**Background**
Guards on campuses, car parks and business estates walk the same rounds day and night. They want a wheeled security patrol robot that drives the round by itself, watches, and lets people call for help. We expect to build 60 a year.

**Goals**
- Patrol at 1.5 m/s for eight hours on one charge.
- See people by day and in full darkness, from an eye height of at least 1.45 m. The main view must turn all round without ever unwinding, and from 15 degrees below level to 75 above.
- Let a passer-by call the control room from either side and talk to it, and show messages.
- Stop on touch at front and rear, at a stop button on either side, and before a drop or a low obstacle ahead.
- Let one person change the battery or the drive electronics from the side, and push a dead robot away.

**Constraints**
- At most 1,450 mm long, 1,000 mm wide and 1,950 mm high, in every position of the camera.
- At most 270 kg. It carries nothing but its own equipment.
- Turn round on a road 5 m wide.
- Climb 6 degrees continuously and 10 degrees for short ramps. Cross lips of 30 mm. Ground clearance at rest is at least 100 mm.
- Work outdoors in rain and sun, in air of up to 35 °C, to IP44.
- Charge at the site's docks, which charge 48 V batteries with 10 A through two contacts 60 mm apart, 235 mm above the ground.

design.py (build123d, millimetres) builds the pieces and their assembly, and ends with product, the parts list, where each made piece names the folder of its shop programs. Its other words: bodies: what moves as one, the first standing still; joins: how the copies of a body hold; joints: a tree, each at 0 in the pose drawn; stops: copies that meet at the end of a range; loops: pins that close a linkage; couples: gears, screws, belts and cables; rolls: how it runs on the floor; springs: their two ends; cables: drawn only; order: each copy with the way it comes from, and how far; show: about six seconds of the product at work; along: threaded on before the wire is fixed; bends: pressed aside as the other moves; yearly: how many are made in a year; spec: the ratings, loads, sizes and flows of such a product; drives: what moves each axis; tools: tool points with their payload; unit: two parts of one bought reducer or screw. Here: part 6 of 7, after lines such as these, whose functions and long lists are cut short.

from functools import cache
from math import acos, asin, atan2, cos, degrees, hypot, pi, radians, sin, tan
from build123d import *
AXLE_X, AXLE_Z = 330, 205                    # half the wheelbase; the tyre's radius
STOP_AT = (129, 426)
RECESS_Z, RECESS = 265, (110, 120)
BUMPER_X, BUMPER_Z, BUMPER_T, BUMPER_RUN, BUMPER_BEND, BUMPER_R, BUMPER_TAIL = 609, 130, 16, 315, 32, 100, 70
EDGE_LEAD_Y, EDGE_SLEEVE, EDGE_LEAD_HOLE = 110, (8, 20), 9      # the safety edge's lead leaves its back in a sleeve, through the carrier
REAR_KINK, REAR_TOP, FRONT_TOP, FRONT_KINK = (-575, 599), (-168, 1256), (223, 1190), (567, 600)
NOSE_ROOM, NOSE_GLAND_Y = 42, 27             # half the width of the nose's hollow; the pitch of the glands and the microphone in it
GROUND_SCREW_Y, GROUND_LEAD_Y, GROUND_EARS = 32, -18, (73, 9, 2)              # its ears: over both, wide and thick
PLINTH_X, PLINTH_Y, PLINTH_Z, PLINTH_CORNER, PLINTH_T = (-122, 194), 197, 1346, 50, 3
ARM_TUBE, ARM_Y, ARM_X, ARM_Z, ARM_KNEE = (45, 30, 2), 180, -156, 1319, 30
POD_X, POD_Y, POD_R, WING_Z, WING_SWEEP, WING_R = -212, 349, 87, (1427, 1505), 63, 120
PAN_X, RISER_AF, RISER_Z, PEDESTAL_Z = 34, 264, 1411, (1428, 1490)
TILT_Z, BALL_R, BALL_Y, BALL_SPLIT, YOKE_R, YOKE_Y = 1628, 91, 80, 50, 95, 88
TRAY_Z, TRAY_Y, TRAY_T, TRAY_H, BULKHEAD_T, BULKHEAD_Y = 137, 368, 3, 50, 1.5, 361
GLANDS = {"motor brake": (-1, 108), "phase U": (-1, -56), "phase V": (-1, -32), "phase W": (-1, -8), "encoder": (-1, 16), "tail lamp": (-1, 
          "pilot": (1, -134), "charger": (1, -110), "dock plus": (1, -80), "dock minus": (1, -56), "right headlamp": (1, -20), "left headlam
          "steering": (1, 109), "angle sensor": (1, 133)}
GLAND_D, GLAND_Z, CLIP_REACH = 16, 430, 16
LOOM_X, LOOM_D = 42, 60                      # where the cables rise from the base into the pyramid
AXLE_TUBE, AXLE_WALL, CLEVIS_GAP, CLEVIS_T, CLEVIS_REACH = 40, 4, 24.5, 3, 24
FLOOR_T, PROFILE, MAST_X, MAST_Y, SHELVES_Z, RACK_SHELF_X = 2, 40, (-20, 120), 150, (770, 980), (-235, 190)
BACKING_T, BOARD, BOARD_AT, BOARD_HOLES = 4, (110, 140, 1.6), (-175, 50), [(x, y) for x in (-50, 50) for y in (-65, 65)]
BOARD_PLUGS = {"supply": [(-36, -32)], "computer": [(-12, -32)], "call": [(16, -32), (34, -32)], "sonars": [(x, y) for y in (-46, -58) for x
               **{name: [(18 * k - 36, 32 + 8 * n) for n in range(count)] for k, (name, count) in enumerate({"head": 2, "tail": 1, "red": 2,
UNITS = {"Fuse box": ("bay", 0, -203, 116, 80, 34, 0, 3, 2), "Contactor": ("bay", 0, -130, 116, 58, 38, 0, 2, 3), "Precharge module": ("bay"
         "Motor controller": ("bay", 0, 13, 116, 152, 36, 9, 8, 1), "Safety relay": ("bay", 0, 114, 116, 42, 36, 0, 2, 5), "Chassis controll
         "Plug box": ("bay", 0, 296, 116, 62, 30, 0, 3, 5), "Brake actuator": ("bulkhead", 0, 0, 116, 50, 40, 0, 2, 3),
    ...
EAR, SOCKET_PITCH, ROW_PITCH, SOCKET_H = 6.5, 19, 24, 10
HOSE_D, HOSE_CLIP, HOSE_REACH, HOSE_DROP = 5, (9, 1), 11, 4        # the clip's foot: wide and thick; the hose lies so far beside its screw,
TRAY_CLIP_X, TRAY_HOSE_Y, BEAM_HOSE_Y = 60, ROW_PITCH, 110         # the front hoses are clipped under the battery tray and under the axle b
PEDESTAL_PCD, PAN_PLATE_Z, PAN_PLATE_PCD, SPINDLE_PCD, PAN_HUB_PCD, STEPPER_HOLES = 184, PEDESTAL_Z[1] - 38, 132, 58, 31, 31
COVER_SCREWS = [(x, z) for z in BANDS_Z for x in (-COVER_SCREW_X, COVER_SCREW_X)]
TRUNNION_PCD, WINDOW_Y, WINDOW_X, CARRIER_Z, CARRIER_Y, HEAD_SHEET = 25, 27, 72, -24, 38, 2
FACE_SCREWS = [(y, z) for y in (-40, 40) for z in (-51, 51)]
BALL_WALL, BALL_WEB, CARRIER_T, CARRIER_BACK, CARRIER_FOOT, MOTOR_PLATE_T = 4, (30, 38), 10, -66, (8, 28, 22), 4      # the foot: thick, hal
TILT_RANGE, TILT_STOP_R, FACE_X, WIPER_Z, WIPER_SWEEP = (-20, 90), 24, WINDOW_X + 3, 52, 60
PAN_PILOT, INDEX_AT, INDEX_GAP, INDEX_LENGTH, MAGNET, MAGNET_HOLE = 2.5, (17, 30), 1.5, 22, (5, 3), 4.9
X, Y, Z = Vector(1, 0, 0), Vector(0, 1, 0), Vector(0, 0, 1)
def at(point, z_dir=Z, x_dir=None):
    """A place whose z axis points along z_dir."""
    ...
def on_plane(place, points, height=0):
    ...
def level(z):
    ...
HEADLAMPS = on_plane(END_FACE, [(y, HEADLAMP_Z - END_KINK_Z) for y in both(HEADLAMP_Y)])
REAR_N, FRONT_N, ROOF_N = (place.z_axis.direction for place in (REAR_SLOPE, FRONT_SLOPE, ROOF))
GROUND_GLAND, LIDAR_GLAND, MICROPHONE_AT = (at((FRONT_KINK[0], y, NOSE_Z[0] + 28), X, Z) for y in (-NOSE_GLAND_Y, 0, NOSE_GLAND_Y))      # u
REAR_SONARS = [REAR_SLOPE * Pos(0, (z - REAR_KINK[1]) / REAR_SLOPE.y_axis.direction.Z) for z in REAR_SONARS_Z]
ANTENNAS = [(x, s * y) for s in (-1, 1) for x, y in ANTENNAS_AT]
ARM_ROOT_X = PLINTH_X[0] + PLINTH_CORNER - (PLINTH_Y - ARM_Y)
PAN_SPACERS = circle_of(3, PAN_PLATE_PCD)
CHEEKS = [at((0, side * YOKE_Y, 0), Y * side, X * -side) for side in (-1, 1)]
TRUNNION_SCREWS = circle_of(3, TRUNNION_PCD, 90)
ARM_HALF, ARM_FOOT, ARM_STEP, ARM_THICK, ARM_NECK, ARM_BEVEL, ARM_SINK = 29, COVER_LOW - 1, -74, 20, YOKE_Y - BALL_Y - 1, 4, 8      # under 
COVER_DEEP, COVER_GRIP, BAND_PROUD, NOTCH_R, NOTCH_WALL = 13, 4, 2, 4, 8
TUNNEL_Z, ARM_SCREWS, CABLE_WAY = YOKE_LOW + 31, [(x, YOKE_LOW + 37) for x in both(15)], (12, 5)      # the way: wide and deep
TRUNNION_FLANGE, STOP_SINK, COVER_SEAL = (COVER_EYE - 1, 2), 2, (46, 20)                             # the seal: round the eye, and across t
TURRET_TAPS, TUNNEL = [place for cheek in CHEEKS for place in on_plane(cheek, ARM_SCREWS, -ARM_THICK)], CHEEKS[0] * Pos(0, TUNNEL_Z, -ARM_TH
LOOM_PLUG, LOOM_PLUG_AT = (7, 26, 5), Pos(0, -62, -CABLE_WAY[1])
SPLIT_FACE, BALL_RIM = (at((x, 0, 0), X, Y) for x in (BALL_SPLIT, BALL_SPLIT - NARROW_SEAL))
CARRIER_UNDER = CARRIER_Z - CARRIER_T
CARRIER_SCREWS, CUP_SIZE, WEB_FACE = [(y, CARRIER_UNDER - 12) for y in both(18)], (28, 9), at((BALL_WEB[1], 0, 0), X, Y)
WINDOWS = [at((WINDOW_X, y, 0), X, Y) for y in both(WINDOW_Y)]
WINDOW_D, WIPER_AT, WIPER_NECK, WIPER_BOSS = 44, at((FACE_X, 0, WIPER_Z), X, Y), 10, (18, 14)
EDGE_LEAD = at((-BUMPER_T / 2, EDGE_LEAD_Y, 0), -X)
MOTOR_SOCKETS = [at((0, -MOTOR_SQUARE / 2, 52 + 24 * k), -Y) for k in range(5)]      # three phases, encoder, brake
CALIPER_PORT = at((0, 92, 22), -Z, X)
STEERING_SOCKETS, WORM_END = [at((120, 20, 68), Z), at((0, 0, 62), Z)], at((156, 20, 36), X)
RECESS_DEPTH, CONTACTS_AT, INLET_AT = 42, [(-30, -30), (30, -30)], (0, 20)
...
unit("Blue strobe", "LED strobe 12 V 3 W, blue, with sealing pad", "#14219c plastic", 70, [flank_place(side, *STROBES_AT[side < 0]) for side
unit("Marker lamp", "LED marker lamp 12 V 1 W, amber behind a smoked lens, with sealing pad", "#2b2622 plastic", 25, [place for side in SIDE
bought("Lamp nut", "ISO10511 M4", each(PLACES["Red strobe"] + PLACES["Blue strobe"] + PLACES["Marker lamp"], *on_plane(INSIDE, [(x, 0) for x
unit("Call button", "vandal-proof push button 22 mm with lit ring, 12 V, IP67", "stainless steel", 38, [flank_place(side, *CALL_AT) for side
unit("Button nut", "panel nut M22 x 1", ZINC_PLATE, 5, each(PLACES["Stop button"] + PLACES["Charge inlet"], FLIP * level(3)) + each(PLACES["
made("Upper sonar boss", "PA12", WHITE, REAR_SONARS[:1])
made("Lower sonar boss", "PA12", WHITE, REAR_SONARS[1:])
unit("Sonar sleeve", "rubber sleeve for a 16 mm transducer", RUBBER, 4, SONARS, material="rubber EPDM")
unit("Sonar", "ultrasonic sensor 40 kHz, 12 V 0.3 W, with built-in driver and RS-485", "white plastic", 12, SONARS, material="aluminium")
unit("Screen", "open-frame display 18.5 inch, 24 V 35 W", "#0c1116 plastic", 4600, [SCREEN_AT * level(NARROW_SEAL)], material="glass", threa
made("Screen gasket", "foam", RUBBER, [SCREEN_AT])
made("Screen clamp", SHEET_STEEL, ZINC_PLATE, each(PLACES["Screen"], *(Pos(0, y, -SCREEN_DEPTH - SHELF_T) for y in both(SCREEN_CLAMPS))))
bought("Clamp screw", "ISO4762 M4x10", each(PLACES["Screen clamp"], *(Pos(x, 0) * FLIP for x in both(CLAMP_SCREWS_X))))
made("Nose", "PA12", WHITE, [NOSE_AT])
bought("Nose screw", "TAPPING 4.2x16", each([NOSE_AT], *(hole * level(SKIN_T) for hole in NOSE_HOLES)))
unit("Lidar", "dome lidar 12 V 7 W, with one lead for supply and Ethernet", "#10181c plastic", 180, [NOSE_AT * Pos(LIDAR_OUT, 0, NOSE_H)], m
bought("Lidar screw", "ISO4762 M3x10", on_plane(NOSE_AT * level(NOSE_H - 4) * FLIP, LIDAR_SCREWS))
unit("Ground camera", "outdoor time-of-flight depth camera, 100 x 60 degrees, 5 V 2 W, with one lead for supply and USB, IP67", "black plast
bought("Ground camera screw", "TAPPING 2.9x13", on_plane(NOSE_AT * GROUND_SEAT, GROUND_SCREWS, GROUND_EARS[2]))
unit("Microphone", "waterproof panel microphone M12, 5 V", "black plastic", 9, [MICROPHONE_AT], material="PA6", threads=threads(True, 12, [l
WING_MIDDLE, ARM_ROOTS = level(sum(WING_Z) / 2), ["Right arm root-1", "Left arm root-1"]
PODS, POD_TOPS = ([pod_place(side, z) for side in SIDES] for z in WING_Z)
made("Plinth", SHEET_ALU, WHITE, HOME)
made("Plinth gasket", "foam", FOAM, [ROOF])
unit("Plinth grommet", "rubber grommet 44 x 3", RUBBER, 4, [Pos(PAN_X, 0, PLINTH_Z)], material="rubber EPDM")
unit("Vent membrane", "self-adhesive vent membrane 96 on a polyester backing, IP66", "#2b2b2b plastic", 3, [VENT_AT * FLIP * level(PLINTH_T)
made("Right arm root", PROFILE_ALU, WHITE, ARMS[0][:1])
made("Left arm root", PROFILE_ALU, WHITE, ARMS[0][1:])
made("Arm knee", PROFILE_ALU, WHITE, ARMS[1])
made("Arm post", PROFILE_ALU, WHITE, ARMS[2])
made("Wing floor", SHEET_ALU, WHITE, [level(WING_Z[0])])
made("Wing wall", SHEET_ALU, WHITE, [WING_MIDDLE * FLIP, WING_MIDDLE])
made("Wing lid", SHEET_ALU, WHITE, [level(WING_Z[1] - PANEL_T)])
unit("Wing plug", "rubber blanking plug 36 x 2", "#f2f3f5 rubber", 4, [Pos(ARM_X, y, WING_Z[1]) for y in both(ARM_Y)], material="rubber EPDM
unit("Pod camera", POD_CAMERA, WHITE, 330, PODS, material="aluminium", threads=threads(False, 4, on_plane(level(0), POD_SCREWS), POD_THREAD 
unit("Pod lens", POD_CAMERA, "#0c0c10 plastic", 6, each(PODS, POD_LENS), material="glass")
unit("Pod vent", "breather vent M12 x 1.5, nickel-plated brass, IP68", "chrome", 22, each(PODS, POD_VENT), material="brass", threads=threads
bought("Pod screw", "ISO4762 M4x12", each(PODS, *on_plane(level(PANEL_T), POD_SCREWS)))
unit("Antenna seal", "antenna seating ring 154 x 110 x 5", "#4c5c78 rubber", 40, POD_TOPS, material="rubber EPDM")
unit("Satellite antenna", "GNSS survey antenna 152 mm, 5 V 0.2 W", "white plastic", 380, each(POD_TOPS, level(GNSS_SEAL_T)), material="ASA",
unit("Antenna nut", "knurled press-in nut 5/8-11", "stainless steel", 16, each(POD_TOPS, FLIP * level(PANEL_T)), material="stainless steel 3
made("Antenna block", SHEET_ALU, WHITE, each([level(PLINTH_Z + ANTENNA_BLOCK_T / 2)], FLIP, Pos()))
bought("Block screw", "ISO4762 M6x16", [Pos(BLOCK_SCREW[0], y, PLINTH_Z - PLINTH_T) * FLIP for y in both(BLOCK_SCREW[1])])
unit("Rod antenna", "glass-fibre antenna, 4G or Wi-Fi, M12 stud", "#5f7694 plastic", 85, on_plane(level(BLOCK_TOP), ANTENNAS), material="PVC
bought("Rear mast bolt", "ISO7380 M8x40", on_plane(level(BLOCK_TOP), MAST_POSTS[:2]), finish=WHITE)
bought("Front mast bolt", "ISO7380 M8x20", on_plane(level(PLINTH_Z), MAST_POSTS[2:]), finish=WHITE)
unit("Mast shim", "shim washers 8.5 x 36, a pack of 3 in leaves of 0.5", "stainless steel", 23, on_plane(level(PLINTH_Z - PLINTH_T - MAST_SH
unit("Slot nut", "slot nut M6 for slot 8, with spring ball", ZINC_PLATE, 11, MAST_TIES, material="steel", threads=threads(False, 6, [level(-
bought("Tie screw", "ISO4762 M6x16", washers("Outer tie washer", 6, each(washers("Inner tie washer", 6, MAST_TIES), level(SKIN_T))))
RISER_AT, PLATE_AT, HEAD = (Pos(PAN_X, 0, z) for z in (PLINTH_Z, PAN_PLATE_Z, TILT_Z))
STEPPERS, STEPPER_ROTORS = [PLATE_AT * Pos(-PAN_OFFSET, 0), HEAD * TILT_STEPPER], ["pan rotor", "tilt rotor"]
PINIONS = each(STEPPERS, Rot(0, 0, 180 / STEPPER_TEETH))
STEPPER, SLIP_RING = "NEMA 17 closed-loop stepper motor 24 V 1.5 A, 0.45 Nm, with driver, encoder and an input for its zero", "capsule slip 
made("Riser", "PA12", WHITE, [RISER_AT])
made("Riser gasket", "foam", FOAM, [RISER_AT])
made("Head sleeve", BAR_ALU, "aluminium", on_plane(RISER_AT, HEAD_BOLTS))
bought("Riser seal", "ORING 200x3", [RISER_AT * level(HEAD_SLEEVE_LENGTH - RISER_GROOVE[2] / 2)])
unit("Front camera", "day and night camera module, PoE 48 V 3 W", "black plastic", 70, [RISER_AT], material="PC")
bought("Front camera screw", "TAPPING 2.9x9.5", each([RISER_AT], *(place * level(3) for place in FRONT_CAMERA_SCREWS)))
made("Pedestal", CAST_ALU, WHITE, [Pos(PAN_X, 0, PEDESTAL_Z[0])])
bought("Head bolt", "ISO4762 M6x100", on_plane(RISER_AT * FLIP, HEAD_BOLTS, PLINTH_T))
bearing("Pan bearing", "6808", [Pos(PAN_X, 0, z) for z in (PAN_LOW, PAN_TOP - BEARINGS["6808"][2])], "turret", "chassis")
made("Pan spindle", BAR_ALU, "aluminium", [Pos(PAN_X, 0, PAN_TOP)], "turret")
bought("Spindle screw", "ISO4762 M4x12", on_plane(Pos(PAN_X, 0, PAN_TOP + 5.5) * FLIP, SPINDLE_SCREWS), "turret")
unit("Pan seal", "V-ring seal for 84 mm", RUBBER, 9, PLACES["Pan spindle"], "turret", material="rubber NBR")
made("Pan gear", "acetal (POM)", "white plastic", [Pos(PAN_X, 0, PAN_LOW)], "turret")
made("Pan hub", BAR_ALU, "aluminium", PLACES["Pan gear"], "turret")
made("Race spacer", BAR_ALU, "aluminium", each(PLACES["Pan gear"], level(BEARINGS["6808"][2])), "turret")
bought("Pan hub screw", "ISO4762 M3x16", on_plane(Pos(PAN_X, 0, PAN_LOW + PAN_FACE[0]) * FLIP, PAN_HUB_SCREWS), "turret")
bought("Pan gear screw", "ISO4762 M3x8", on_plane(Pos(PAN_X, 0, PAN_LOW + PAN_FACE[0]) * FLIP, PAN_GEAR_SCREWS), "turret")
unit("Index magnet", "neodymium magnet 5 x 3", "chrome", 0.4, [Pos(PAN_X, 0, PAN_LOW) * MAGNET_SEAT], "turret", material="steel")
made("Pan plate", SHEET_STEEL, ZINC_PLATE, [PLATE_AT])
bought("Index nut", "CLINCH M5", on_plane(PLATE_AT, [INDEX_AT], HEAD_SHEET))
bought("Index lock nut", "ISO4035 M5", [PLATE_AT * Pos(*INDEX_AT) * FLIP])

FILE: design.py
unit("Index switch", "Hall switch M5 x 22, 24 V", "stainless steel", 4, [Pos(PAN_X, 0, PAN_LOW + PAN_FACE[0] - INDEX_GAP) * Pos(*INDEX_AT)], material="stainless steel 304", threads=threads(True, 5, [level(0)], INDEX_LENGTH))
made("Plate spacer", BAR_ALU, "aluminium", on_plane(PLATE_AT, PAN_SPACERS, HEAD_SHEET))
bought("Plate screw", "ISO4762 M4x30", on_plane(PLATE_AT * FLIP, PAN_SPACERS))
unit("Slip ring", SLIP_RING, "black plastic", 30, [PLATE_AT], material="PC")
unit("Slip ring rotor", SLIP_RING, "brass", 12, [PLATE_AT], "turret", material="PC")
unit("Rotor grommet", "rubber grommet 17 x 7.5", RUBBER, 2, [Pos(PAN_X, 0, PAN_LOW + PAN_FACE[0]) * FLIP], "turret", material="rubber EPDM")
bought("Slip ring nut", "CLINCH M3", on_plane(PLATE_AT, SLIP_RING_SCREWS, HEAD_SHEET))
bought("Slip ring screw", "ISO4762 M3x8", on_plane(PLATE_AT * FLIP, SLIP_RING_SCREWS, 3))
unit("Stepper", STEPPER, BLACK, 300, STEPPERS, ["chassis", "ball"], material="aluminium", threads=threads(False, 3, on_plane(level(0), STEPPER_SCREWS), 5.5))
unit("Stepper rotor", STEPPER, "steel", 65, PINIONS, STEPPER_ROTORS, material="steel")
bought("Stepper screw", "ISO4762 M3x6", on_plane(STEPPERS[0], STEPPER_SCREWS, HEAD_SHEET))
bought("Tilt stepper screw", "ISO4762 M3x8", on_plane(STEPPERS[1], STEPPER_SCREWS, MOTOR_PLATE_T), "ball")
made("Stepper pinion", "brass C360", "brass", PINIONS, STEPPER_ROTORS)
bought("Pinion set screw", "ISO4026 M3x5", each(PINIONS, at((7, 0, STEPPER_SET_Z), X)), STEPPER_ROTORS)
ARM_FACES = each([HEAD], *CHEEKS)
made("Turret", CAST_ALU, WHITE, [HEAD], "turret")
made("Turret arm", BAR_ALU, WHITE, ARM_FACES, "turret")
bought("Turret screw", "ISO4762 M5x20", each(ARM_FACES, *on_plane(level(-ARM_SINK), ARM_SCREWS)), "turret")
bought("Tilt stop screw", "ISO7380 M3x8", each(ARM_FACES, Pos(0, TILT_STOP_R, -STOP_SINK)), "turret")
unit("Loom plug", "keyed in-line connector, ten poles of 1 A, 50 V, on an adhesive pad", "white plastic", 1.5, [ARM_FACES[0] * LOOM_PLUG_AT], "turret", material="PA6")
made("Cover gasket", "foam", FOAM, ARM_FACES, "turret")
unit("Tunnel sleeve", "rubber cable sleeve 9.5 x 12", RUBBER, 2.5, [HEAD * TUNNEL], "turret", material="rubber EPDM")
made("Cable trunnion", BAR_ALU, WHITE, ARM_FACES[:1], "turret")
made("Gear trunnion", BAR_ALU, WHITE, ARM_FACES[1:], "turret")
bought("Trunnion screw", "ISO7380 M3x8", each(ARM_FACES, *on_plane(level(TRUNNION_FLANGE[1]), TRUNNION_SCREWS)), "turret")
made("Cheek cover", "PA12", WHITE, ARM_FACES, "turret")
bought("Cover screw", "ISO4762 M3x10", each(ARM_FACES, *on_plane(level(COVER_GRIP), COVER_SCREWS)), "turret")
made("Tilt gear", "acetal (POM)", "white plastic", [HEAD * at((0, TILT_GEAR_Y, 0), Y, X)], "turret")
bought("Gear screw", "ISO4762 M3x12", [HEAD * at((13, TILT_SET_Y, 0), X)], "turret")
unit("Trunnion bush", "rubber cable sleeve 4.8 x 6", RUBBER, 0.2, [ARM_FACES[0] * TRUNNION_WAY], "turret", material="rubber EPDM")
made("Bearing cup", BAR_ALU, "aluminium", [HEAD * at((0, side * BALL_Y, 0), Y * side) for side in SIDES], "ball")
unit("Trunnion liner", "rubber cable sleeve 7.5 x 9", RUBBER, 0.2, [ARM_FACES[0] * level(TRUNNION_JOURNAL[0])], "turret", material="rubber EPDM")
bearing("Tilt bearing", "6802", each(PLACES["Bearing cup"], level(-CUP_SEAT)), "turret", "ball")
unit("Tilt seal", "lip seal 18 x 24 x 3 NBR", RUBBER, 1, PLACES["Bearing cup"], "ball", material="rubber NBR")
made("Ball shell", CAST_ALU, WHITE, [HEAD], "ball")
made("Ball face", CAST_ALU, WHITE, [HEAD], "ball")
made("Face gasket", "foam", FOAM, [HEAD * BALL_RIM], "ball")
bought("Face screw", "ISO4762 M3x16", on_plane(HEAD * SPLIT_FACE, FACE_SCREWS, 5), "ball")
made("Camera carrier", BAR_ALU, "aluminium", [HEAD], "ball")
made("Tilt motor plate", SHEET_ALU, "aluminium", STEPPERS[1:], "ball")
bought("Motor plate screw", "ISO4762 M4x12", each([HEAD], *(screw * level(MOTOR_PLATE_T) for screw in MOTOR_PLATE_SCREWS)), "ball")
bought("Carrier screw", "ISO4762 M5x16", on_plane(HEAD * WEB_FACE, CARRIER_SCREWS, CARRIER_FOOT[0]), "ball")
unit("Zoom camera", "zoom camera block 1080p, 30 x, 12 V 5 W", "black plastic", 260, [HEAD], "ball", material="PC", threads=threads(False, 3, [Pos(x, y, CARRIER_Z) * FLIP for x, y in ZOOM_SCREWS] + on_plane(level(ZOOM_TOP), CAMERA_BOARD_SCREWS), 6))
unit("Thermal camera", "thermal camera core 640 x 512, 12 V 2 W", "dark grey paint", 95, [HEAD], "ball", material="aluminium", threads=threads(False, 3, [Pos(x, y, CARRIER_Z) * FLIP for x, y in THERMAL_SCREWS], 6))
unit("Camera board", "block camera interface 24 V 2 W, with Ethernet encoder, 12 V 1.5 A converter and wiper output", "#1c6b3a plastic", 24, [HEAD], "ball", material="FR4")
bought("Camera screw", "ISO4762 M3x10", [HEAD * Pos(x, y, CARRIER_UNDER + CAMERA_SINK) * FLIP for x, y in ZOOM_SCREWS + THERMAL_SCREWS], "ball")
bought("Camera board screw", "ISO4762 M3x6", on_plane(HEAD, CAMERA_BOARD_SCREWS, ZOOM_TOP + 2), "ball")
unit("Window", "anti-reflection coated glass window 44 x 3", "#141a24 plastic", 11, [HEAD * WINDOWS[0]], "ball", material="glass")
unit("Thermal window", "germanium window 44 x 3, hard-carbon coated, for 8 to 14 micrometres", "#2a2d33 plastic", 24, [HEAD * WINDOWS[1]], "ball", material="germanium")
WIPER_MOTOR, WIPER_ARM = "geared wiper motor 16 mm, 12 V 2 W, 0.1 Nm, with shaft seal and park switch", "camera wiper arm with a rubber blade 44"
unit("Wiper motor", WIPER_MOTOR, "steel", 26, [HEAD * WIPER_AT], "ball", material="steel", threads=threads(True, WIPER_NECK, [level(4)], 9, 0.75))
unit("Wiper shaft", WIPER_MOTOR, "steel", 5, PLACES["Wiper motor"], "wiper", material="steel")
unit("Wiper nut", "panel nut M10 x 0.75", "black plastic", 0.3, PLACES["Wiper motor"], "ball", material="PA6", threads=threads(False, WIPER_NECK, [level(2.5)], 2.5, 0.75))
unit("Wiper", WIPER_ARM, "black plastic", 5, PLACES["Wiper motor"], "wiper", material="PA6")
unit("Wiper blade", WIPER_ARM, RUBBER, 0.5, PLACES["Wiper motor"], "wiper", material="rubber EPDM")
for part, seat in (("Pan bearing outer ring", "Pedestal"), ("Pan bearing inner ring", "Pan spindle"), ("Pan seal", "Turret"), ("Tilt bearing outer ring", "Bearing cup"), (["Tilt bearing inner ring-1"], "Cable trunnion"),
                   ("Slip ring rotor", "Rotor grommet"), ("Slip ring nut", "Pan plate"), ("Trunnion bush", "Cable trunnion"), ("Trunnion liner", "Cable trunnion"), ("Index magnet", "Pan gear"), ("Index nut", "Pan plate"),
                   ("Tunnel sleeve", "Turret"), ("Wiper", "Wiper shaft"), ("Tilt seal", "Bearing cup")):
    join("press", part, seat)
for part, base in (("Window", "Ball face"), ("Thermal window", "Ball face"), ("Cover gasket", "Cheek cover"), ("Loom plug", ["Turret arm-1"]),
                   ("Bearing cup", "Ball shell"), ("Face gasket", "Ball shell"), ("Head sleeve", "Riser"), ("Riser gasket", "Plinth")):
    join("glue", part, base)
join("glue", "Front camera", "Riser")                                  # sealant round its lenses; two screws carry it
join("snap", "Rotor grommet", "Pan hub")


# ================================================================ order of assembly
def named(what):
    return [c for w in what for c in (copies(w) if w in PLACES else [w])]


def first(*what):
    return [{"put": named(what)}]


def put(way, travel, *what):
    return [{"put": named(what), "from": rounded(way), "travel": travel}]


def steer(path, *what):
    return [{"put": named(what), "path": [rounded(move) for move in path]}]


def along_axis(name, travel, *numbers, also=()):
    """Each copy comes in against its own z, or along it if travel is negative; also: pieces that go in with it."""
    ways = {}
    for n in numbers or range(1, len(PLACES[name]) + 1):
        ways.setdefault(tuple(rounded(PLACES[name][n - 1].z_axis.direction * (travel / abs(travel)))), []).extend(f"{piece}-{n}" for piece in (name, *also))
    return [step for way, what in ways.items() for step in put(way, abs(travel), *what)]


def singly(name, travel):
    return [step for n in range(1, len(PLACES[name]) + 1) for step in along_axis(name, travel, n)]


def rings(name, travel, *numbers):
    return along_axis(f"{name} inner ring", travel, *numbers, also=[f"{name} outer ring"])


def aside(group, *steps):
    return [{"group": group, "steps": sum(steps, [])}]


def lock(n, barrel, plug, cam, k):
    """Lock k of its kind, the n-th of all."""
    return along_axis(barrel, 40, k, also=[plug]) + along_axis("Lock nut", 30, n) + along_axis(cam, -20, k) + along_axis("Cam screw", 20, n)


def shelf_order(where):
    """Studs, units and nuts of one level."""
    return along_axis(f"{where.title()} unit stud", -20) + put(Z, 60, *(name for name in UNITS if UNITS[name][0] == where)) + along_axis(f"{where.title()} unit nut", 100)


def gland_order(name, travel):
    return along_axis(name, travel) + along_axis(f"{name} nut", 20)


def frame_order():
    steps = aside("tray", first("Battery tray"), along_axis("Pivot nut", 20), along_axis("Battery nut", 20), along_axis("Hose clip stud", -20)) + first("Rail-1") + put(Y, 50, "Cross member") + put(Y, 50, "Rail-2") + put(-Z, 50, "Post", "End post") + put(-Z, 50, "Horn") + put(X, 40, "Rocker bar", "Dock beam")
    steps += aside("rear bulkhead", first("Rear bulkhead"), put(-X, 30, *copies("Jamb", 1, 2)), along_axis("Bulkhead unit stud", -20)) + aside("front bulkhead", first("Front bulkhead"), put(X, 30, *copies("Jamb", 3, 4)))
    steps += put(-X, 80, "Bumper carrier-1") + put(X, 80, "Bumper carrier-2") + put(-Z, 380, "@rear bulkhead") + put(-Z, 380, "@front bulkhead") + put(-Z, 280, "Shelf bearer") + put(-Z, 280, "Shelf runner")
    steps += put(-Z, 90, "@tray") + put(-Z, 30, "Sill") + along_axis("Clevis", 40, 1, 2, *range(5, 9))
    for n in range(1, len(PLACES["Panel bracket"]) + 1):
        steps += aside(f"bracket {n}", first(f"Panel bracket-{n}"), along_axis("Bracket nut", 15, 2 * n - 1, 2 * n)) + put(Y * SIDES[n > 2], 40, f"@bracket {n}")
    steps += along_axis("Rivet nut", 20) + gland_order("Large gland", 120) + along_axis("Cable clip", -20) + along_axis("Clip screw", 30)
    steps += aside("bay shelf", first("Bay shelf"), shelf_order("bay")) + put(Y, 720, "@bay shelf") + along_axis("Bay shelf screw", 30)
    steps += aside("rocker", first("Rocker"), along_axis("Clevis", 40, 3, 4), along_axis("Slide pad", 20), pivot_order(5)) + put(X, 40, "@rocker") + along_axis("Rocker washer", 20) + along_axis("Rocker bolt", 60)
    steps += along_axis("Brake actuator", 60) + along_axis("Bulkhead unit nut", 60) + put(-Y, 30, *copies("Jamb seal", 1, 3)) + put(Y, 30, *copies("Jamb seal", 2, 4))
    steps += put(Y, 720, "Battery") + steer([Z * 20, Y * -120], *copies("Battery screw", 1, 3)) + steer([Z * 20, Y * 120], *copies("Battery screw", 2, 4))
    return steps + put(-Z, 30, "Tray lip")


def pivot_order(n):
    return along_axis("Pivot bush", 30, 2 * n - 1, 2 * n) + along_axis("Pivot sleeve", 40, n)


def disc_order(n):
    """Studs and brake disc of hub n."""
    four = range(4 * n - 3, 4 * n + 1)
    return along_axis("Wheel stud", 70, *four) + along_axis("Brake disc", -40, n) + along_axis("Disc screw", 30, *four)


def hub_order(n, way):
    """What follows hub n: its nut, and its caliper, which comes from way."""
    return along_axis("Axle washer", 40, n) + along_axis("Axle nut", 40, n) + put(way, 60, f"Caliper-{n}") + along_axis("Caliper bolt", 30, 2 * n - 1, 2 * n)


def rear_axle_order():
    steps = []
    for n, side, half in ((1, -1, "Gear case"), (2, 1, "Gear cover")):
        steps += aside(f"axle arm {n}", first(f"Axle tube-{n}"), put(Y * -side, 30, f"Axle flange-{n}"), put(Y * side, 30, f"Bearing housing-{n}"), put(X, 60, f"Trailing link-{n}"),
                       put(Z, 60, f"Clevis-{n + 8}", f"Caliper bracket-{n}"), pivot_order(n))
        steps += aside(f"case half {n}", first(half), put(Y * side, 30, f"Shaft seal-{n}"), put(Y * side, 40, f"@axle arm {n}"), along_axis("Flange bolt", 80, *range(4 * n - 3, 4 * n + 1)))
        steps += aside(f"rear hub {n}", first(f"Rear hub-{n}"), disc_order(n))
    steps += aside("carrier", first("Carrier cup"), put(Y, 70, "Side washer-1"), put(Y, 70, "Side gear-1"),
                   *(steer([Y * 10 - axis.z_axis.direction * 5, Y * 50], f"{piece}-{n}") for n, axis in enumerate(SPIDER_AXES, 1) for piece in ("Spider washer", "Spider gear")),
                   along_axis("Spider pin", 100), along_axis("Spider pin screw", 30), put(Y, 70, "Side gear-2"), put(Y, 30, "Side washer-2"), put(Y, 40, "Ring gear"), along_axis("Ring bolt", 40), rings("Carrier bearing", 30))
    steps += aside("drive unit", first("Drive motor", "Drive rotor", "Brake lever"), put(-Y, 40, "Drive pinion"), along_axis("Pinion pin", 40))
    steps += first("@case half 1") + put(Y, 30, "Case dowel") + along_axis("Pinion bearing", 30) + put(Y, 90, "@carrier") + put(Y, 60, "Case gasket") + put(Y, 60, "@case half 2") + singly("Case screw", 40)
    steps += steer([Y * 76, X * -200], "@drive unit") + singly("Motor bolt", 40)
    for n, side in enumerate(SIDES, 1):
        steps += put(Y * side, 330, f"Half shaft-{n}") + rings("Rear bearing", 80, n) + along_axis("Circlip", 70, n) + put(Y * side, 70, f"@rear hub {n}") + hub_order(n, Z)
    return aside("rear axle", steps)


def front_axle_order():
    steps = aside("steering drive", first("Steering motor", "Steering output"), put(-Z, 40, "Steering pinion"), along_axis("Steering pin", 40))
    steps += aside("steering gear", first("Steering housing"), along_axis("Steering bearing", 70), along_axis("Rack bush", 40), put(Y, 250, "Rack"), along_axis("Rack stop screw", 50),
                   along_axis("Rack seal", 80), put(Z, 70, "@steering drive"), along_axis("Gearbox bolt", 80))
    steps += first("Axle beam") + put(-Y, 30, "Kingpin yoke-1") + put(Y, 30, "Kingpin yoke-2") + put(-X, 60, "Front link") + put(Z, 30, *copies("Clevis", 11, 12)) + pivot_order(3) + pivot_order(4)
    steps += put(-X, 250, "@steering gear") + along_axis("Housing bolt", 70)
    for n, side in enumerate(SIDES, 1):
        out, pair = Y * side, (2 * n - 1, 2 * n)
        steps += aside(f"knuckle {n}", first(f"Knuckle-{n}"), put(out, 30, f"Stub axle-{n}"), put(-X, 30, f"Steering arm-{n}"), put(X, 30, f"Knuckle bracket-{n}"), along_axis("Kingpin bush", 40, *pair))
        steps += aside(f"front hub {n}", first(f"Front hub-{n}"), disc_order(n + 2), rings("Front bearing", -30, pair[0]), put(out, 60, f"Hub spacer-{n}"), rings("Front bearing", 50, pair[1]))
        steps += aside(f"tie rod {n}", first(f"Tie rod-{n}"), put(-out, 40, f"Tie rod nut-{n}"), put(out, 40, f"Tie rod nut-{n + 2}"), put(-out, 40, f"Rod end-{n}", f"Rod end ball-{n}"), put(out, 40, f"Rod end-{n + 2}", f"Rod end ball-{n + 2}"))
        steps += put(out, 120, f"@knuckle {n}") + put(Z, 140, f"Kingpin-{n}") + along_axis("Kingpin washer", 40, n) + along_axis("Kingpin nut", 40, n) + put(out, 80, f"@front hub {n}") + hub_order(n + 2, X) + put(Z, 80, f"@tie rod {n}")
    return aside("front axle", steps, along_axis("Rack bolt", 60), along_axis("Arm bolt", 60), along_axis("Arm nut", 40))


def base_order():
    steps = put(-Z, 300, "@rear axle") + put(-Z, 300, "@front axle")
    for n in range(1, len(CORNERS) + 1):
        steps += steer([X * 60, Z * -350], *(f"{piece}-{n}" for piece in ("Damper body", "Damper rod", "Bump rubber", "Road spring")), *copies("Damper ball", n, n + 4))
    for n, (_, side) in enumerate(EYES, 1):
        clear, past_link = X * 70 * (-1 if n < 3 else 1), [Y * side * 65] * (n > 4)
        steps += steer([Y * -side * 55, clear, *past_link, Z * -400], f"Eye bolt-{n}") + steer([Y * side * 15, clear, Z * -400], f"Eye nut-{n}")
    steps += along_axis("Hose clip", 20) + along_axis("Hose clip nut", 20) + along_axis("Hose clip screw", 20)
    steps += put(-X, 80, "Safety edge-1") + put(X, 80, "Safety edge-2") + along_axis("Bumper screw", 50)
    steps += aside("charge point", first("Charge recess"), along_axis("Charge inlet", 80), along_axis("Button nut", 30, 3), along_axis("Dock contact", 80), along_axis("Contact nut", 30))
    steps += aside("front fairing", first("Front fairing"), put(X, 30, "Right leg block-2", "Left leg block-2"), along_axis("Headlamp", 50), along_axis("Base lamp nut", 50, 3, 4, 5, 6),
                   along_axis("Number plate screw", 20), along_axis("Number plate nut", 20), put(-X, 60, "@charge point"), along_axis("Recess screw", 30))
    steps += aside("rear fairing", first("Rear fairing"), put(-X, 30, "Right leg block-1", "Left leg block-1"), along_axis("Tail lamp", 30), along_axis("Base lamp nut", 30, 1, 2))
    for n, (side, panel) in enumerate(zip(SIDES, ("Right panel", "Left panel")), 1):
        steps += aside(f"stop {n}", first(f"Stop cup-{n}"), along_axis("Stop button", 70, n), along_axis("Button nut", 50, n))
        steps += aside(f"hatch {n}", first(HATCH_COPIES[n - 1]), along_axis("Hatch window", 20) * (side > 0), *(lock(k, "Hatch lock", "Hatch knob", "Hatch cam", k) for k in (2 * n - 1, 2 * n)))
        steps += aside(panel, first(panel), along_axis("Foot nut", 20, 2 * n - 1, 2 * n), put(-Z, 330, f"Hatch edging-{n}"), along_axis("Cam keeper", 20, 2 * n - 1, 2 * n),
                       put(Y * -side, 40, f"@stop {n}"), along_axis("Cup screw", 30, *range(3 * n - 2, 3 * n + 1)), put(-Z, 330, f"@hatch {n}")) + put(Y * side, 100, f"@{panel}")
        for k, end in enumerate(ENDS, 2 * n - 1):
            steps += steer([X * end * 50, Z * -200], f"Hatch pivot-{k}")
    steps += along_axis("Panel screw", 30) + along_axis("Foot screw", 30)
    steps += steer([X * 125, Z * 400], "@front fairing") + along_axis("Dock screw", 50) + steer([X * -125, Z * 400], "@rear fairing")
    for n, (_, side) in enumerate(CORNERS, 1):
        steps += steer([Y * -side * 70, Z * -200], f"Leg screw-{n}")
    steps += put(Z, 40, "Deck") + along_axis("Fairing washer", 20) + along_axis("Deck screw", 30) + put(Z, 30, "Deck grommet", "Deck seal") + put(Z, 30, "Loom collar")
    for n, (end, side) in enumerate(CORNERS, 1):
        steps += aside(f"wheel {n}", first(f"Wheel-{n}"), [{"put": [f"Tyre-{n}"], "from": rounded(Y * side), "travel": 120}], along_axis("Hub cap", 30, n)) + put(Y * side, 130, f"@wheel {n}")
    return steps + along_axis("Wheel nut", 60)


def head_order():
    """The ball's lead is plugged to the camera board before the face goes on, and the slip ring's to it before the cheek covers do."""
    def stepper(n, screw):
        return along_axis("Stepper", -30, n, also=["Stepper rotor"]) + along_axis(screw, 30) + along_axis("Stepper pinion", 30, n) + along_axis("Pinion set screw", 12, n)

    steps = aside("tilt drive", first("Tilt motor plate"), stepper(2, "Tilt stepper screw"))
    steps += aside("cameras", first("Camera carrier"), put(Y, 70, "@tilt drive"), along_axis("Motor plate screw", 30), put(Z, 40, "Zoom camera", "Thermal camera"), along_axis("Camera screw", 30),
                   put(Z, 20, "Camera board"), along_axis("Camera board screw", 30))
    steps += aside("ball", first("Ball shell"), along_axis("Bearing cup", 20), rings("Tilt bearing", 20), along_axis("Tilt seal", 20))
    steps += aside("face", first("Ball face"), put(X, 40, "Window", "Thermal window"), along_axis("Wiper motor", -60, also=["Wiper shaft"]), along_axis("Wiper nut", 30))
    steps += aside("pedestal", first("Pedestal"), rings("Pan bearing", -70, 1), put(Z, 20, "Race spacer"), rings("Pan bearing", 20, 2))
    steps += aside("pan drive", first("Pan plate"), along_axis("Slip ring nut", 20), along_axis("Index nut", 20), along_axis("Index switch", -30), along_axis("Index lock nut", 30), stepper(1, "Stepper screw"), put(-Z, 40, "Slip ring", "Slip ring rotor"), along_axis("Slip ring screw", 60))
    steps += aside("riser", first("Riser"), along_axis("Head sleeve", 100), put(-X, 40, "Front camera"), along_axis("Front camera screw", 40), along_axis("Riser seal", 20))
    steps += aside("cable trunnion", first("Cable trunnion"), along_axis("Trunnion bush", 15), put(Y, 15, "Trunnion liner")) + aside("pan gear", first("Pan hub"), put(-Z, 20, "Pan gear"), along_axis("Pan gear screw", 20), along_axis("Rotor grommet", 20), along_axis("Index magnet", 10))
    steps += first("Turret") + along_axis("Tunnel sleeve", 70) + along_axis("Turret arm", 40) + along_axis("Turret screw", 40)
    steps += put(Z, 160, "@ball") + put(-Y, 60, "@cable trunnion") + put(X, 160, "@cameras") + along_axis("Carrier screw", 60)      # the empty shell leaves room for an anvil behind the bearing
    steps += put(X, 130, "Tilt gear") + along_axis("Gear trunnion", 60) + along_axis("Trunnion screw", 30) + along_axis("Gear screw", 90) + along_axis("Tilt stop screw", 30)
    steps += put(X, 70, "Face gasket") + put(X, 70, "@face") + along_axis("Face screw", 60) + along_axis("Wiper", 40, also=["Wiper blade"])
    steps += put(-Z, 30, "Pan spindle") + along_axis("Spindle screw", 50) + put(-Z, 40, "Pan seal") + put(-Z, 40, "@pedestal") + put(-Z, 70, "@pan gear") + along_axis("Pan hub screw", 60)
    steps += put(-Z, 70, "Plate spacer") + put(-Z, 70, "@pan drive") + along_axis("Plate screw", 70) + along_axis("Loom plug", 30)
    for n, side in enumerate(SIDES, 1):
        steps += aside(f"cheek cover {n}", first(f"Cheek cover-{n}"), along_axis("Cover gasket", -20, n)) + put(Y * side, 30, f"@cheek cover {n}")
    return aside("head", steps, along_axis("Cover screw", 30), put(-Z, 50, "@riser"))


def mast_order():
    return aside("mast", first("Plinth"), put(-X, 80, *ARM_ROOTS), put(-X, 50, "Arm knee"), put(Z, 40, "Arm post"), put(Z, 30, "Wing floor"), put(Z, 40, "Wing wall-1"), put(Z, 100, "Wing wall-2"),
                 aside("wing lid", first("Wing lid"), along_axis("Antenna nut", 20)), put(Z, 30, "@wing lid"), put(Z, 20, "Wing plug"), along_axis("Vent membrane", 20), put(Z, 20, "Plinth grommet"), put(Z, 200, "Riser gasket"),
                 *(steer([PLACES["Pod camera"][n - 1].z_axis.direction * -40], f"Pod camera-{n}", f"Pod lens-{n}") for n in (1, 2)), along_axis("Pod screw", 100), along_axis("Pod vent", 20),
                 put(Z, 20, "Antenna seal"), put(Z, 40, "Satellite antenna"),
                 put(Z, 30, "Antenna block"), along_axis("Block screw", 120), put(Z, 60, "Rod antenna"), head_order(), put(Z, 260, "@head"), along_axis("Head bolt", 200))


def shell_order():
    steps = first("Spine") + singly("Upstand", 60) + along_axis("Door spacer", -30) + along_axis("Door frame", -30)
    for n, side in enumerate(SIDES, 1):
        steps += aside(f"frame {n}", first(f"Panel frame-{n}"), along_axis("Panel standoff", -20, *range(6 * n - 5, 6 * n + 1)))
        steps += aside(f"flank {n}", first(FLANK_COPIES[n - 1]), along_axis("Panel spacer", -30, n), put(Y * -side, 30, f"@frame {n}"), along_axis("Shell nut", 20, n, n + 2)) + put(Y * side, 80, f"@flank {n}")
    for name in ("Panel gasket", "Door gasket", "Plinth gasket", "Upper sonar boss", "Lower sonar boss", "Sonar sleeve", "Sonar", "Red strobe", "Blue strobe", "Marker lamp", "Lamp nut", "Call button", "Screen gasket", "Screen", "Microphone"):
        steps += along_axis(name, 60)
    steps += gland_order("Gland", 30) + along_axis("Button nut", 50, 4, 5) + along_axis("Screen clamp", -50) + along_axis("Clamp screw", 30)
    steps += aside("nose", first("Nose"), put(Z, 30, "Lidar"), along_axis("Lidar screw", 70), steer([GROUND_SEAT.z_axis.direction * 5, Z * -40], "Ground camera"),
                   along_axis("Ground camera screw", 40)) + put(X, 40, "@nose") + along_axis("Nose screw", 30)
    steps += aside("door", first("Door"), put(-REAR_N, 30, "Door rib"), along_axis("Door pull", 30), along_axis("Door leaf", 30, also=["Fixed leaf"]), along_axis("Hinge nut", 20, 5, 6, 7, 8)) + put(REAR_N, 40, "@door") + along_axis("Hinge nut", 20, 1, 2, 3, 4)
    steps += lock(5, "Door lock", "Door plug", "Door cam", 1) + lock(6, "Door lock", "Door plug", "Door cam", 2)
    steps += aside("vented panel", first("Vented panel"), along_axis("Outlet grille", 30)) + put(Y, 30, "@vented panel")
    return aside("shell", steps, along_axis("Flank panel", 30), along_axis("Capped screw", 30))


def body_order():
    steps = first("Floor") + along_axis("Speaker stud", -20) + along_axis("Fan stud", -40) + shelf_order("floor") + put(Z, 60, "Speaker", "Fan") + along_axis("Speaker nut", 70) + along_axis("Fan nut", 50) + put(Z, 20, "Floor grommet")
    steps += put(Z, 20, "Rear skirt seal", "Front skirt seal") + put(Z, 60, "Payload rail") + along_axis("Rail screw", 40)
    steps += put(-Z, 30, "Body mount") + along_axis("Mount washer", 20) + along_axis("Upper mount bolt", 70) + put(Z, 60, "Mast foot") + put(Z, 30, "Mast post") + along_axis("Profile washer", 20) + along_axis("Profile bolt", 80)
    steps += aside("lower shelf", first("Lower shelf"), shelf_order("lower")) + put(X, 400, "@lower shelf")
    steps += aside("upper shelf", first("Upper shelf"), put(-Z, 20, "Board post"), shelf_order("upper"), put(Z, 30, "Lamp board"), along_axis("Board screw", 30)) + put(X, 400, "@upper shelf")
    steps += along_axis("Shelf screw", 40) + shell_order() + put(Z, 850, "@shell") + along_axis("Shell screw", 30)
    steps += put(Z, 140, "Slot nut") + put(Z, 140, "Inner tie washer") + along_axis("Outer tie washer", 20) + along_axis("Tie screw", 30) + put(Z, 20, "Mast shim") + mast_order() + put(Z, 200, "@mast") + along_axis("Rear mast bolt", 60) + along_axis("Front mast bolt", 40)
    return aside("body", steps) + put(Z, 60, "@body") + along_axis("Lower mount bolt", 70)


# ================================================================ cables
# Each cable is drawn once, and holds all the cores of its circuit; only the leads of the battery, the dock contacts and the motor controller, its three phases among
# them, are single. The ties that hold the looms to the frame and the posts, the sleeving in the wing's arms and the service loops in the bay are left out
# Supply rails
#   48 V  battery, 60 Ah, by the main switch in the fuse box: 60 A to the contactor and the motor controller (25 A, 60 A peak; 6 mm2, and so each phase), 20 A to the
#         chassis controller, 20 A to both converters. The inlet and the dock contacts each charge it with 10 A through an input of their own; its blocking
#         diode keeps them dead, also while the other one charges.
#   24 V  from the chassis controller, 5 A: safety relay, and through it contactor coil and holding brake; brake actuator.
#   24 V  converter, 15 A, by the fuse block: computer, screen, switch with its PoE ports, amplifier, pan motor, and through the slip ring the camera board and the tilt motor.
#   12 V  converter, 15 A, by the fuse block: lamp board (3.5 A), lidar, router, receiver, recorder, fans.
#   12 V  camera board, 1.5 A: zoom camera, thermal camera, wiper.
#   On patrol: electronics and lamps 220 W, drive at 1.5 m/s 95 W, steering, brakes and head 25 W; 8 hours take 2.7 of the battery's 3.1 kWh.
# Who drives what
#   Drive motor: three phases, and encoder with the release lever's switch, from the motor controller. Holding brake: a cable of its own from the safety relay, which passes
#   the chassis controller's release on; it closes without current.
#   Contactor: the safety relay feeds the precharge module, whose 33 ohm lie across the contacts and fill the link (2 mF) with 1.6 A at most; within 1 V, after 0.3 s, it feeds the coil.
#   Battery: charge, current, temperatures and the voltage at each charging input go by CAN to the chassis controller, which times the return and confirms the dock by them.
#   Steering motor and angle sensor: chassis controller. Calipers: four hoses from the brake actuator, one circuit an axle; the chassis controller works it.
#   Stop buttons, safety edges and the inlet's pilot, which a plug ties to minus: safety relay. It opens both torque-off channels of the motor controller, drops the contactor, the
#   holding brake and the steering driver's enable, and doesn't reset until the mirror contact shows the contactor open. The computer and the intercom stay on.
#   Pan and tilt motors: their own drivers and encoders. The head's bus runs from the computer to the pan motor, and on through the slip ring and the camera board to
#   the tilt motor. The pan takes its zero from the index switch, and the tilt from its lower stop.
#   Slip ring: four ways for 24 V, two for the bus, four for Ethernet; its ten PTFE leads of 0.08 mm2 are drawn through the turret's tunnel as one
#   3 mm loom, and end in a plug under the right cheek cover. From there the ball's own lead runs to the camera board. Cameras and wiper: camera board.
#   Lamps, call buttons and sonars: lamp board, a socket each. Speakers and microphone: amplifier. Lidar: its interface box, and from there the switch.
#   Ground camera: computer, by USB, which also feeds it. The robot stops at a drop, at a low obstacle, and when the camera sees no ground.
#   Pod cameras and front camera: switch, by PoE. Antennas: router and receiver.
CABLES, RED, ORANGE, BLUE = [], "#c0281e rubber", "#e2701a rubber", "#2a5caa rubber"


def cable(d, start, *corners, finish=RUBBER, on="chassis"):
    """A cable from one terminal to another, each a place whose z points out of it. Between them stand its corners,
    in which None keeps the last coordinate, and the names of the bodies that it is fast to from there on."""
    bend, end = 3.4 * d, corners[-1]
    points, bodies = [start.position, (start * level(bend + 1)).position], [on, on]
    for corner in [*corners[:-1], tuple((end * level(bend + 1)).position), tuple(end.position)]:
        if isinstance(corner, str):
            on = corner
        elif ((point := Vector(*(old if new is None else new for old, new in zip(points[-1], corner)))) - points[-1]).length > 0.5:
            points.append(point)
            bodies.append(on)
    through = [[bodies[0], rounded(points[0]), rounded(start.z_axis.direction)]]
    for before, here, after, body in zip(points, points[1:], points[2:], bodies[1:]):
        a, b = (here - before).normalized(), (after - here).normalized()
        back = bend * tan(radians(min(a.get_angle(b), 120)) / 2)
        if back > 0.2:
            through += [[body, rounded(here - a * back), rounded(a)], [body, rounded(here + b * back), rounded(b)]]
    CABLES.append({"d": d, "finish": finish, "through": through + [[on, rounded(points[-1]), rounded(-end.z_axis.direction)]]})


def plug(name, k=0):
    """Socket k of a cased unit."""
    return PLACES[name][0] * unit_sockets(name)[k] * level(SOCKET_H)


def board_plug(name, k=0):
    return PLACES["Lamp board"][0] * Pos(*BOARD_PLUGS[name][k], BOARD[2])


def back_of(place, depth):
    return place * level(-depth) * FLIP


def over(end, d, z=None):
    """The corner from which a cable runs down, or across, to its terminal."""
    x, y, lead = (end * level(3.4 * d + 1)).position
    return x, y, z or lead


def link(d, start, end, z=None, aside=0, **words):
    """An arch between two sockets on one level."""
    z = z or max(over(start, d)[2], over(end, d)[2])
    cable(d, start, (None, None, z), *[(aside, None, None), (None, end.position.Y, None)] * bool(aside), over(end, d, z), end, **words)


def trunk(side):
    """The next free place in the loom that runs up beside the mast's posts."""
    k = TRUNK_USED[side] = TRUNK_USED[side] + 1
    return 8 + 7 * (k % 5) + MAST_X[0] + PROFILE, side * (MAST_Y + 34 + 7 * (k // 5))


def loom(d, start, end, side, z=None, high=None, **words):
    """From a terminal across to the loom, along it, and across to the other terminal; a jog too short to bend is left out."""
    (x, y), a, b = trunk(side), over(start, d, z), over(end, d, high)
    x, y = x if min(abs(a[0] - x), abs(b[0] - x)) > 8 * d else a[0], y if abs(a[1] - y) > 8 * d else a[1]
    way = [a, (a[0], y, a[2]), (x, y, a[2]), *[(x, y, b[2])] * (abs(a[2] - b[2]) > 8 * d), *[(b[0], y, b[2])] * (abs(b[0] - x) > 8 * d), b]
    cable(d, start, *way, end, **words)


TRUNK_USED, SHELF_HIGH, BAY_HIGH, FLOOR_HIGH = {-1: -1, 1: -1}, 416, 464, 625
BATTERY_PLUGS = each(PLACES["Battery"], *(place * level(SOCKET_H) for place in BATTERY_SOCKETS))
MOTOR_PLUGS = each(PLACES["Drive motor"], *(place * level(SOCKET_H) for place in MOTOR_SOCKETS))
STEERING_PLUGS = each(PLACES["Steering motor"], *(place * level(SOCKET_H) for place in STEERING_SOCKETS))

# Each lead that leaves the shelf: its thickness, and the unit and socket that it comes from, in the order of the plug box's sockets.
OUTGOING = {"brake actuator": (4, "Chassis controller", 3), "motor brake": (4, "Safety relay", 1), "rear edge": (4, "Safety relay", 3), "encoder": (5, "Motor controller", 6),
            "phase W": (6, "Motor controller", 5), "phase V": (6, "Motor controller", 4), "phase U": (6, "Motor controller", 3), "feed": (6, "Fuse box", 4), "bus": (4, "Chassis controller", 7),
            "angle sensor": (4, "Chassis controller", 6), "steering": (6, "Chassis controller", 5), "left stop": (4, "Safety relay", 7), "front edge": (4, "Safety relay", 9),
            "right stop": (4, "Safety relay", 8), "pilot": (4, "Safety relay", 5)}


def box_plug(name):
    return plug("Plug box", list(OUTGOING).index(name))


def out_of_bay(name):
    """From the plug box over the units, and through the cable's own gland."""
    (end, y), start = GLANDS[name], box_plug(name)
    return OUTGOING[name][0], start, (None, None, GLAND_Z), (start.position.X + 7 * (list(OUTGOING).index(name) % 3 - 1), y, None), (end * 135, None, None)


# ---------------------------------------------------------------- base
for lead, k, finish in ((BATTERY_PLUGS[0], 0, RED), (BATTERY_PLUGS[3], 3, RUBBER)):
    cable(6, lead, (None, None, GLAND_Z - 12), over(plug("Fuse box", k), 6, GLAND_Z - 12), plug("Fuse box", k), finish=finish)
link(6, plug("Fuse box", 1), plug("Contactor", 2), finish=RED)
link(6, plug("Contactor", 3), plug("Motor controller"), finish=RED)
link(3, plug("Contactor"), plug("Precharge module"), finish=RED)
link(3, plug("Precharge module", 1), plug("Contactor", 1), finish=RED)
link(3, plug("Precharge module", 2), plug("Contactor", 5))
link(4, plug("Safety relay", 6), plug("Precharge module", 3))
link(3, plug("Contactor", 4), plug("Safety relay"), SHELF_HIGH + 6)
link(4, plug("Safety relay", 2), plug("Motor controller", 2))
link(6, plug("Fuse box", 5), plug("Motor controller", 1), aside=56)
link(6, plug("Fuse box", 2), plug("Chassis controller", 2), GLAND_Z - 11, -56, finish=RED)
link(4, plug("Chassis controller"), plug("Motor controller", 7), finish=BLUE)
link(4, plug("Chassis controller", 1), plug("Safety relay", 4), SHELF_HIGH)

cable(4, PLACES["Battery"][0] * BATTERY_BUS * level(SOCKET_H), (None, None, SHELF_HIGH - 8), (44, -240, None), (None, 60, None), over(plug("Chassis controller", 4), 4, SHELF_HIGH - 8), plug("Chassis controller", 4), finish=BLUE)
for k, (name, (d, source, number)) in enumerate(OUTGOING.items()):
    entry = PLACES["Plug box"][0] * at((box_plug(name).position.X, -UNITS["Plug box"][4] / 2, 7 + 8 * (k % 3)), -Y)
    link(d, plug(source, number), entry, SHELF_HIGH, finish=ORANGE if "phase" in name else RUBBER)
for name, motor in zip(("phase U", "phase V", "phase W", "encoder", "motor brake"), MOTOR_PLUGS):
    cable(*out_of_bay(name), (-185, None, 400), (-290, None, None), "rear axle", (-385, motor.position.Y - 80, 335), over(motor, OUTGOING[name][0], 335), motor, finish=ORANGE if "phase" in name else RUBBER)
for name, motor in zip(("steering", "angle sensor"), STEERING_PLUGS):
    cable(*out_of_bay(name), (190, None, 410), (190, 66, 410), "front axle", (motor.position.X, 66, 385), (None, motor.position.Y, None), motor)
cable(*out_of_bay("brake actuator"), (-150, None, None), (None, None, 380), (None, 0, 360), (None, None, plug("Brake actuator", 2).position.Z), plug("Brake actuator", 2))
cable(*out_of_bay("pilot"), (456, None, None), (None, None, RECESS_Z + INLET_AT[1] + 6), (None, 0, None), back_of(PLACES["Charge inlet"][0] * Pos(0, 7), 16))
for k, (side, hand, end) in enumerate(zip(SIDES, ("right", "left"), ("rear", "front"))):
    rear, front = (PLACES["Caliper"][n] * CALIPER_PORT for n in (k, k + 2))
    cable(HOSE_D, plug("Brake actuator", 4 * k), (-170, None, None), (-190, side * 110, 365), "rear axle", (-275, side * 110, 330), (None, side * 262, None), (rear.position.X, None, rear.position.Z), rear)
    cable(HOSE_D, plug("Brake actuator", 4 * k + 1), (None, None, TRAY_Z - HOSE_DROP), (100, None, None),
          "front axle", (250, side * BEAM_HOSE_Y, AXLE_Z - AXLE_TUBE / 2 - HOSE_DROP), (430, None, None), KNUCKLES[k], (front.position.X, side * 240, front.position.Z), front)
    cable(*out_of_bay(f"{hand} stop")[:4], (STOP_AT[0], None, None), (None, side * 250, None), (None, side * 280, STOP_AT[1]), back_of(PLACES["Stop button"][k], 34))
    cable(*out_of_bay(f"{end} edge"), (side * 546, None, None), (side * 556, side * EDGE_LEAD_Y, 330), (None, None, BUMPER_Z), PLACES["Safety edge"][k] * EDGE_LEAD * level(EDGE_SLEEVE[1] - BUMPER_T))
for name, d, start, end, x, lane, finish in (("charger", 7, back_of(PLACES["Charge inlet"][0], 16), BATTERY_PLUGS[1], 470, 34, ORANGE),
                                             ("dock plus", 4, back_of(PLACES["Dock contact"][0], 13), BATTERY_PLUGS[2] * Pos(-4, 0), 500, 44, RED),
                                             ("dock minus", 4, back_of(PLACES["Dock contact"][1], 13), BATTERY_PLUGS[2] * Pos(4, 0), 484, 52, RUBBER)):
    cable(d, start, (x, None, None), (None, GLANDS[name][1], None), (None, None, GLAND_Z), (lane, None, None), (None, over(end, d)[1], None), end, finish=finish)

# ---------------------------------------------------------------- from the base into the pyramid
FEED, BUS = plug("Converter 24 V", 2), plug("Computer")
cable(6, box_plug("feed"), (None, None, GLAND_Z + 8), (None, 225, None), (LOOM_X + 2, 140, BAY_HIGH - 4), (None, 8, None), (None, None, FLOOR_HIGH), (None, FEED.position.Y, None), over(FEED, 6, FLOOR_HIGH), FEED, finish=RED)
cable(4, box_plug("bus"), (None, None, GLAND_Z + 8), (16, 225, None), (LOOM_X + 12, 140, BAY_HIGH + 6), (None, -10, None), (None, None, FLOOR_HIGH + 20), (None, -150, None), (None, None, over(BUS, 4)[2]), over(BUS, 4), BUS, finish=BLUE)
for k, (name, gland, lamp) in enumerate((("head", "right headlamp", back_of(HEADLAMPS[0], 32)), ("head", "left headlamp", back_of(HEADLAMPS[1], 32)), ("tail", "tail lamp", back_of(PLACES["Tail lamp"][0], 8)))):
    x, y, lane, (end, gate) = LOOM_X - 14, 8 * k - 12, trunk(1), GLANDS[gland]
    cable(4, board_plug(name, k % 2), (None, None, 1010), (None, lane[1], None), (lane[0], None, None), (None, None, FLOOR_HIGH + 30), (None, 80, None), (x, 50, None), (None, y, None), (None, None, BAY_HIGH - 16), (end * 46, gate, None), (end * 66, None, GLAND_Z),
          *([(542, None, None), (None, None, 380), (None, lamp.position.Y, None), (None, None, over(lamp, 4)[2])] if end > 0 else [(-490, None, None), (-540, 0, over(lamp, 4)[2])]), lamp)

# ---------------------------------------------------------------- pyramid
SCREEN_PLUGS = each(PLACES["Screen"], *(place * level(SOCKET_H) for place in SCREEN_SOCKETS))
link(6, plug("Converter 24 V", 1), plug("Converter 12 V", 1), FLOOR_HIGH + 16, finish=RED)
link(6, plug("Converter 24 V"), plug("Fuse block", 5), FLOOR_HIGH - 12)
link(6, plug("Converter 12 V", 2), plug("Fuse block", 9), FLOOR_HIGH - 12)
for d, k, user, side in ((5, 10, plug("Computer", 1), -1), (4, 11, plug("Network switch"), -1), (4, 0, plug("Router"), -1), (4, 3, plug("Satellite receiver", 3), 1), (4, 13, plug("Video recorder", 1), 1), (5, 14, board_plug("supply"), 1), (4, 6, SCREEN_PLUGS[0], -1)):
    loom(d, plug("Fuse block", k), user, side, FLOOR_HIGH + 32, finish=RED)
link(4, plug("Fuse block", 12), plug("Amplifier", 1), FLOOR_HIGH + 48, finish=RED)
for k, side in enumerate(SIDES):
    link(3, plug("Fuse block", 1 + 3 * k), PLACES["Fan"][k] * Pos(54, 0, 25), FLOOR_HIGH)
    link(4, plug("Amplifier", 4 * k), PLACES["Speaker"][k] * level(56), FLOOR_HIGH - 10)
cable(3, back_of(MICROPHONE_AT, 14), (490, None, None), (None, None, FLOOR_HIGH - 20), over(plug("Amplifier", 3), 3, FLOOR_HIGH - 20), plug("Amplifier", 3))
for d, k, user, side in ((5, 2, plug("Network switch", 1), -1), (4, 3, plug("Inertial unit"), -1), (4, 5, plug("Satellite receiver", 2), 1), (4, 6, board_plug("computer"), 1), (4, 7, plug("Amplifier", 2), 1), (7, 8, SCREEN_PLUGS[1], 1)):
    loom(d, plug("Computer", k), user, side, finish=BLUE)
link(5, plug("Network switch", 2), plug("Router", 5), finish=BLUE)
loom(5, plug("Network switch", 3), plug("Video recorder"), -1, finish=BLUE)
cable(5, back_of(PLACES["Lidar"][0], 10), (500, None, None), (None, None, FLOOR_HIGH - 10), over(plug("Lidar interface", 1), 5, FLOOR_HIGH - 10), plug("Lidar interface", 1))
link(4, plug("Fuse block", 2), plug("Lidar interface"), FLOOR_HIGH + 8, finish=RED)
cable(5, plug("Lidar interface", 2), (None, None, FLOOR_HIGH + 20), (215, 0, None), (None, None, over(plug("Network switch", 4), 5)[2]), plug("Network switch", 4), finish=BLUE)
cable(3, back_of(PLACES["Ground camera"][0] * Pos(GROUND_LEAD_Y, 0), 0), (FRONT_KINK[0] + 9, -NOSE_GLAND_Y, None), (500, None, None), (None, None, FLOOR_HIGH), (215, None, None),
      (None, None, over(plug("Computer", 9), 3)[2]), plug("Computer", 9), finish=BLUE)
for name, piece, depth in (("red", "Red strobe", 8), ("blue", "Blue strobe", 8), ("markers", "Marker lamp", 8), ("call", "Call button", 34), ("sonars", "Sonar", 17)):
    for k, place in enumerate(PLACES[piece][:6]):
        loom(3, back_of(place, depth), board_plug(name, k), 1 if place.position.Y > 0 else -1, high=1045)
for k, boss in enumerate(REAR_SONARS, 6):
    cable(2.5, back_of(SONARS[k], 17), tuple((boss * level(-24)).position), (-262 if boss.position.Z < 900 else None, None, None), (None, None, 1020), over(board_plug("sonars", k), 2.5, 1020), board_plug("sonars", k))

# ---------------------------------------------------------------- mast and head
MAST_LOW, MAST_HIGH = 1100, 1295
for k, (x, y) in enumerate(ANTENNAS):
    start = plug("Router", k + 1)
    cable(3, start, (None, None, MAST_LOW - 8 * k), (20 + 8 * k, None, None), (None, None, MAST_HIGH - 4 * k), (x, None, None), (None, y, None), back_of(PLACES["Rod antenna"][k], ANTENNA_STUD))
for k, side in enumerate(SIDES):
    for d, start, end, shift in ((3, plug("Satellite receiver", k), back_of(PLACES["Satellite antenna"][k], 16), 3), (4, plug("Network switch", 5 + 3 * k), PODS[k] * level(SOCKET_H), -3)):
        z = sum(WING_Z) / 2 + 2 * shift
        cable(d, start, (None, None, MAST_LOW + 20 + shift), (55 + shift, None, None), (None, None, MAST_HIGH - 40), (None, side * 100, MAST_HIGH), (-62, None, ARM_Z + shift), (None, side * 148, None), (ARM_ROOT_X - 5, side * (ARM_Y + 3), None),
              (ARM_X + ARM_KNEE, side * ARM_Y, None), (ARM_X + shift, None, ARM_Z + ARM_KNEE), (None, None, z), (None, side * 260, None), over(end, d, z), end, finish=BLUE if d > 3 else RUBBER)
PAN_PLUGS, TILT_PLUGS = (each([motor], *(place * level(SOCKET_H) for place in STEPPER_SOCKETS)) for motor in STEPPERS)
CAMERA_PLUGS, HEAD_LANE = each([HEAD], *(place * level(SOCKET_H) for place in CAMERA_SOCKETS)), MAST_Y + 66
for d, start, end, x, y in ((5, plug("Network switch", 6), back_of(PLATE_AT * Pos(0, 4), 42), PAN_X, 4), (4, plug("Fuse block", 7), back_of(PLATE_AT * Pos(0, -4), 42), PAN_X, -4), (4, plug("Computer", 4), PAN_PLUGS[1], PAN_X - 12, 5),
                            (4, plug("Fuse block", 8), PAN_PLUGS[0], PAN_X - 12, -5), (4, plug("Network switch", 7), at((PAN_X + RISER_AF / 2 - 36, 10, (PLINTH_Z + RISER_Z) / 2), -X), PAN_X + 10, 8)):
    on_floor, on_top = start.position.Z < SHELVES_Z[0], start.position.Z > SHELVES_Z[1]
    rise = [(None, None, MAST_LOW)] if on_top else [*[(None, None, FLOOR_HIGH + 40), (None, -HEAD_LANE, None), (x, None, None)] * on_floor, *[(None, -HEAD_LANE, None)] * (not on_floor), (None, None, MAST_LOW + 40), (None, -60, None)]
    straight = (end.position.X, end.position.Y) == (x, y)
    cable(d, start, *rise, (x, y, MAST_LOW + 100), *[(None, None, over(end, d)[2])] * (not straight), end, finish=RED if on_floor else BLUE)
for d, start, end, z in ((3, PAN_PLUGS[2], back_of(PLATE_AT * Pos(-6, 0), 42), PAN_PLATE_Z - 74), (2.5, PAN_PLUGS[3], back_of(PLACES["Index switch"][0], INDEX_LENGTH), PAN_PLATE_Z - 78)):
    cable(d, start, (None, None, z), over(end, d, z), end, finish=BLUE)
ARM_PLUGS = [PLACES["Loom plug"][0] * at((0, end * LOOM_PLUG[1] / 2, LOOM_PLUG[2] - 1.5), Y * end) for end in ENDS]
cable(3, PLACES["Slip ring rotor"][0] * level(PAN_LOW - PAN_PLATE_Z), (None, None, TILT_Z + TUNNEL_Z), over(ARM_PLUGS[0], 3, TILT_Z + TUNNEL_Z), ARM_PLUGS[0], on="turret")
cable(3, ARM_PLUGS[1], (None, (ARM_FACES[0] * TRUNNION_WAY).position.Y - 0.8, TILT_Z - 20), (None, None, TILT_Z), "ball", (None, -53.5, None), (PAN_X + 14, None, over(CAMERA_PLUGS[0], 3)[2]), CAMERA_PLUGS[0], on="turret")
for end, y in zip(TILT_PLUGS, (-22, -30)):
    cable(2, CAMERA_PLUGS[1], (end.position.X, y, None), (None, None, end.position.Z), end, on="ball")
link(2, CAMERA_PLUGS[2], HEAD * Pos(40, -WINDOW_Y, ZOOM_TOP), on="ball")
link(2.5, CAMERA_PLUGS[3], HEAD * Pos(20, WINDOW_Y, 15), on="ball")
cable(3, CAMERA_PLUGS[4], (None, None, TILT_Z + WIPER_Z + 22), (PAN_X - 2, 0, None), (None, None, TILT_Z + WIPER_Z), back_of(PLACES["Wiper motor"][0], WIPER_BOSS[1] + 32), on="ball")


# ================================================================ motion
def hinge(name, on, moves, place, axis, **words):
    return {"name": name, "type": "hinge", "on": on, "moves": moves, "at": rounded(place.position), "axis": rounded(axis), **words}
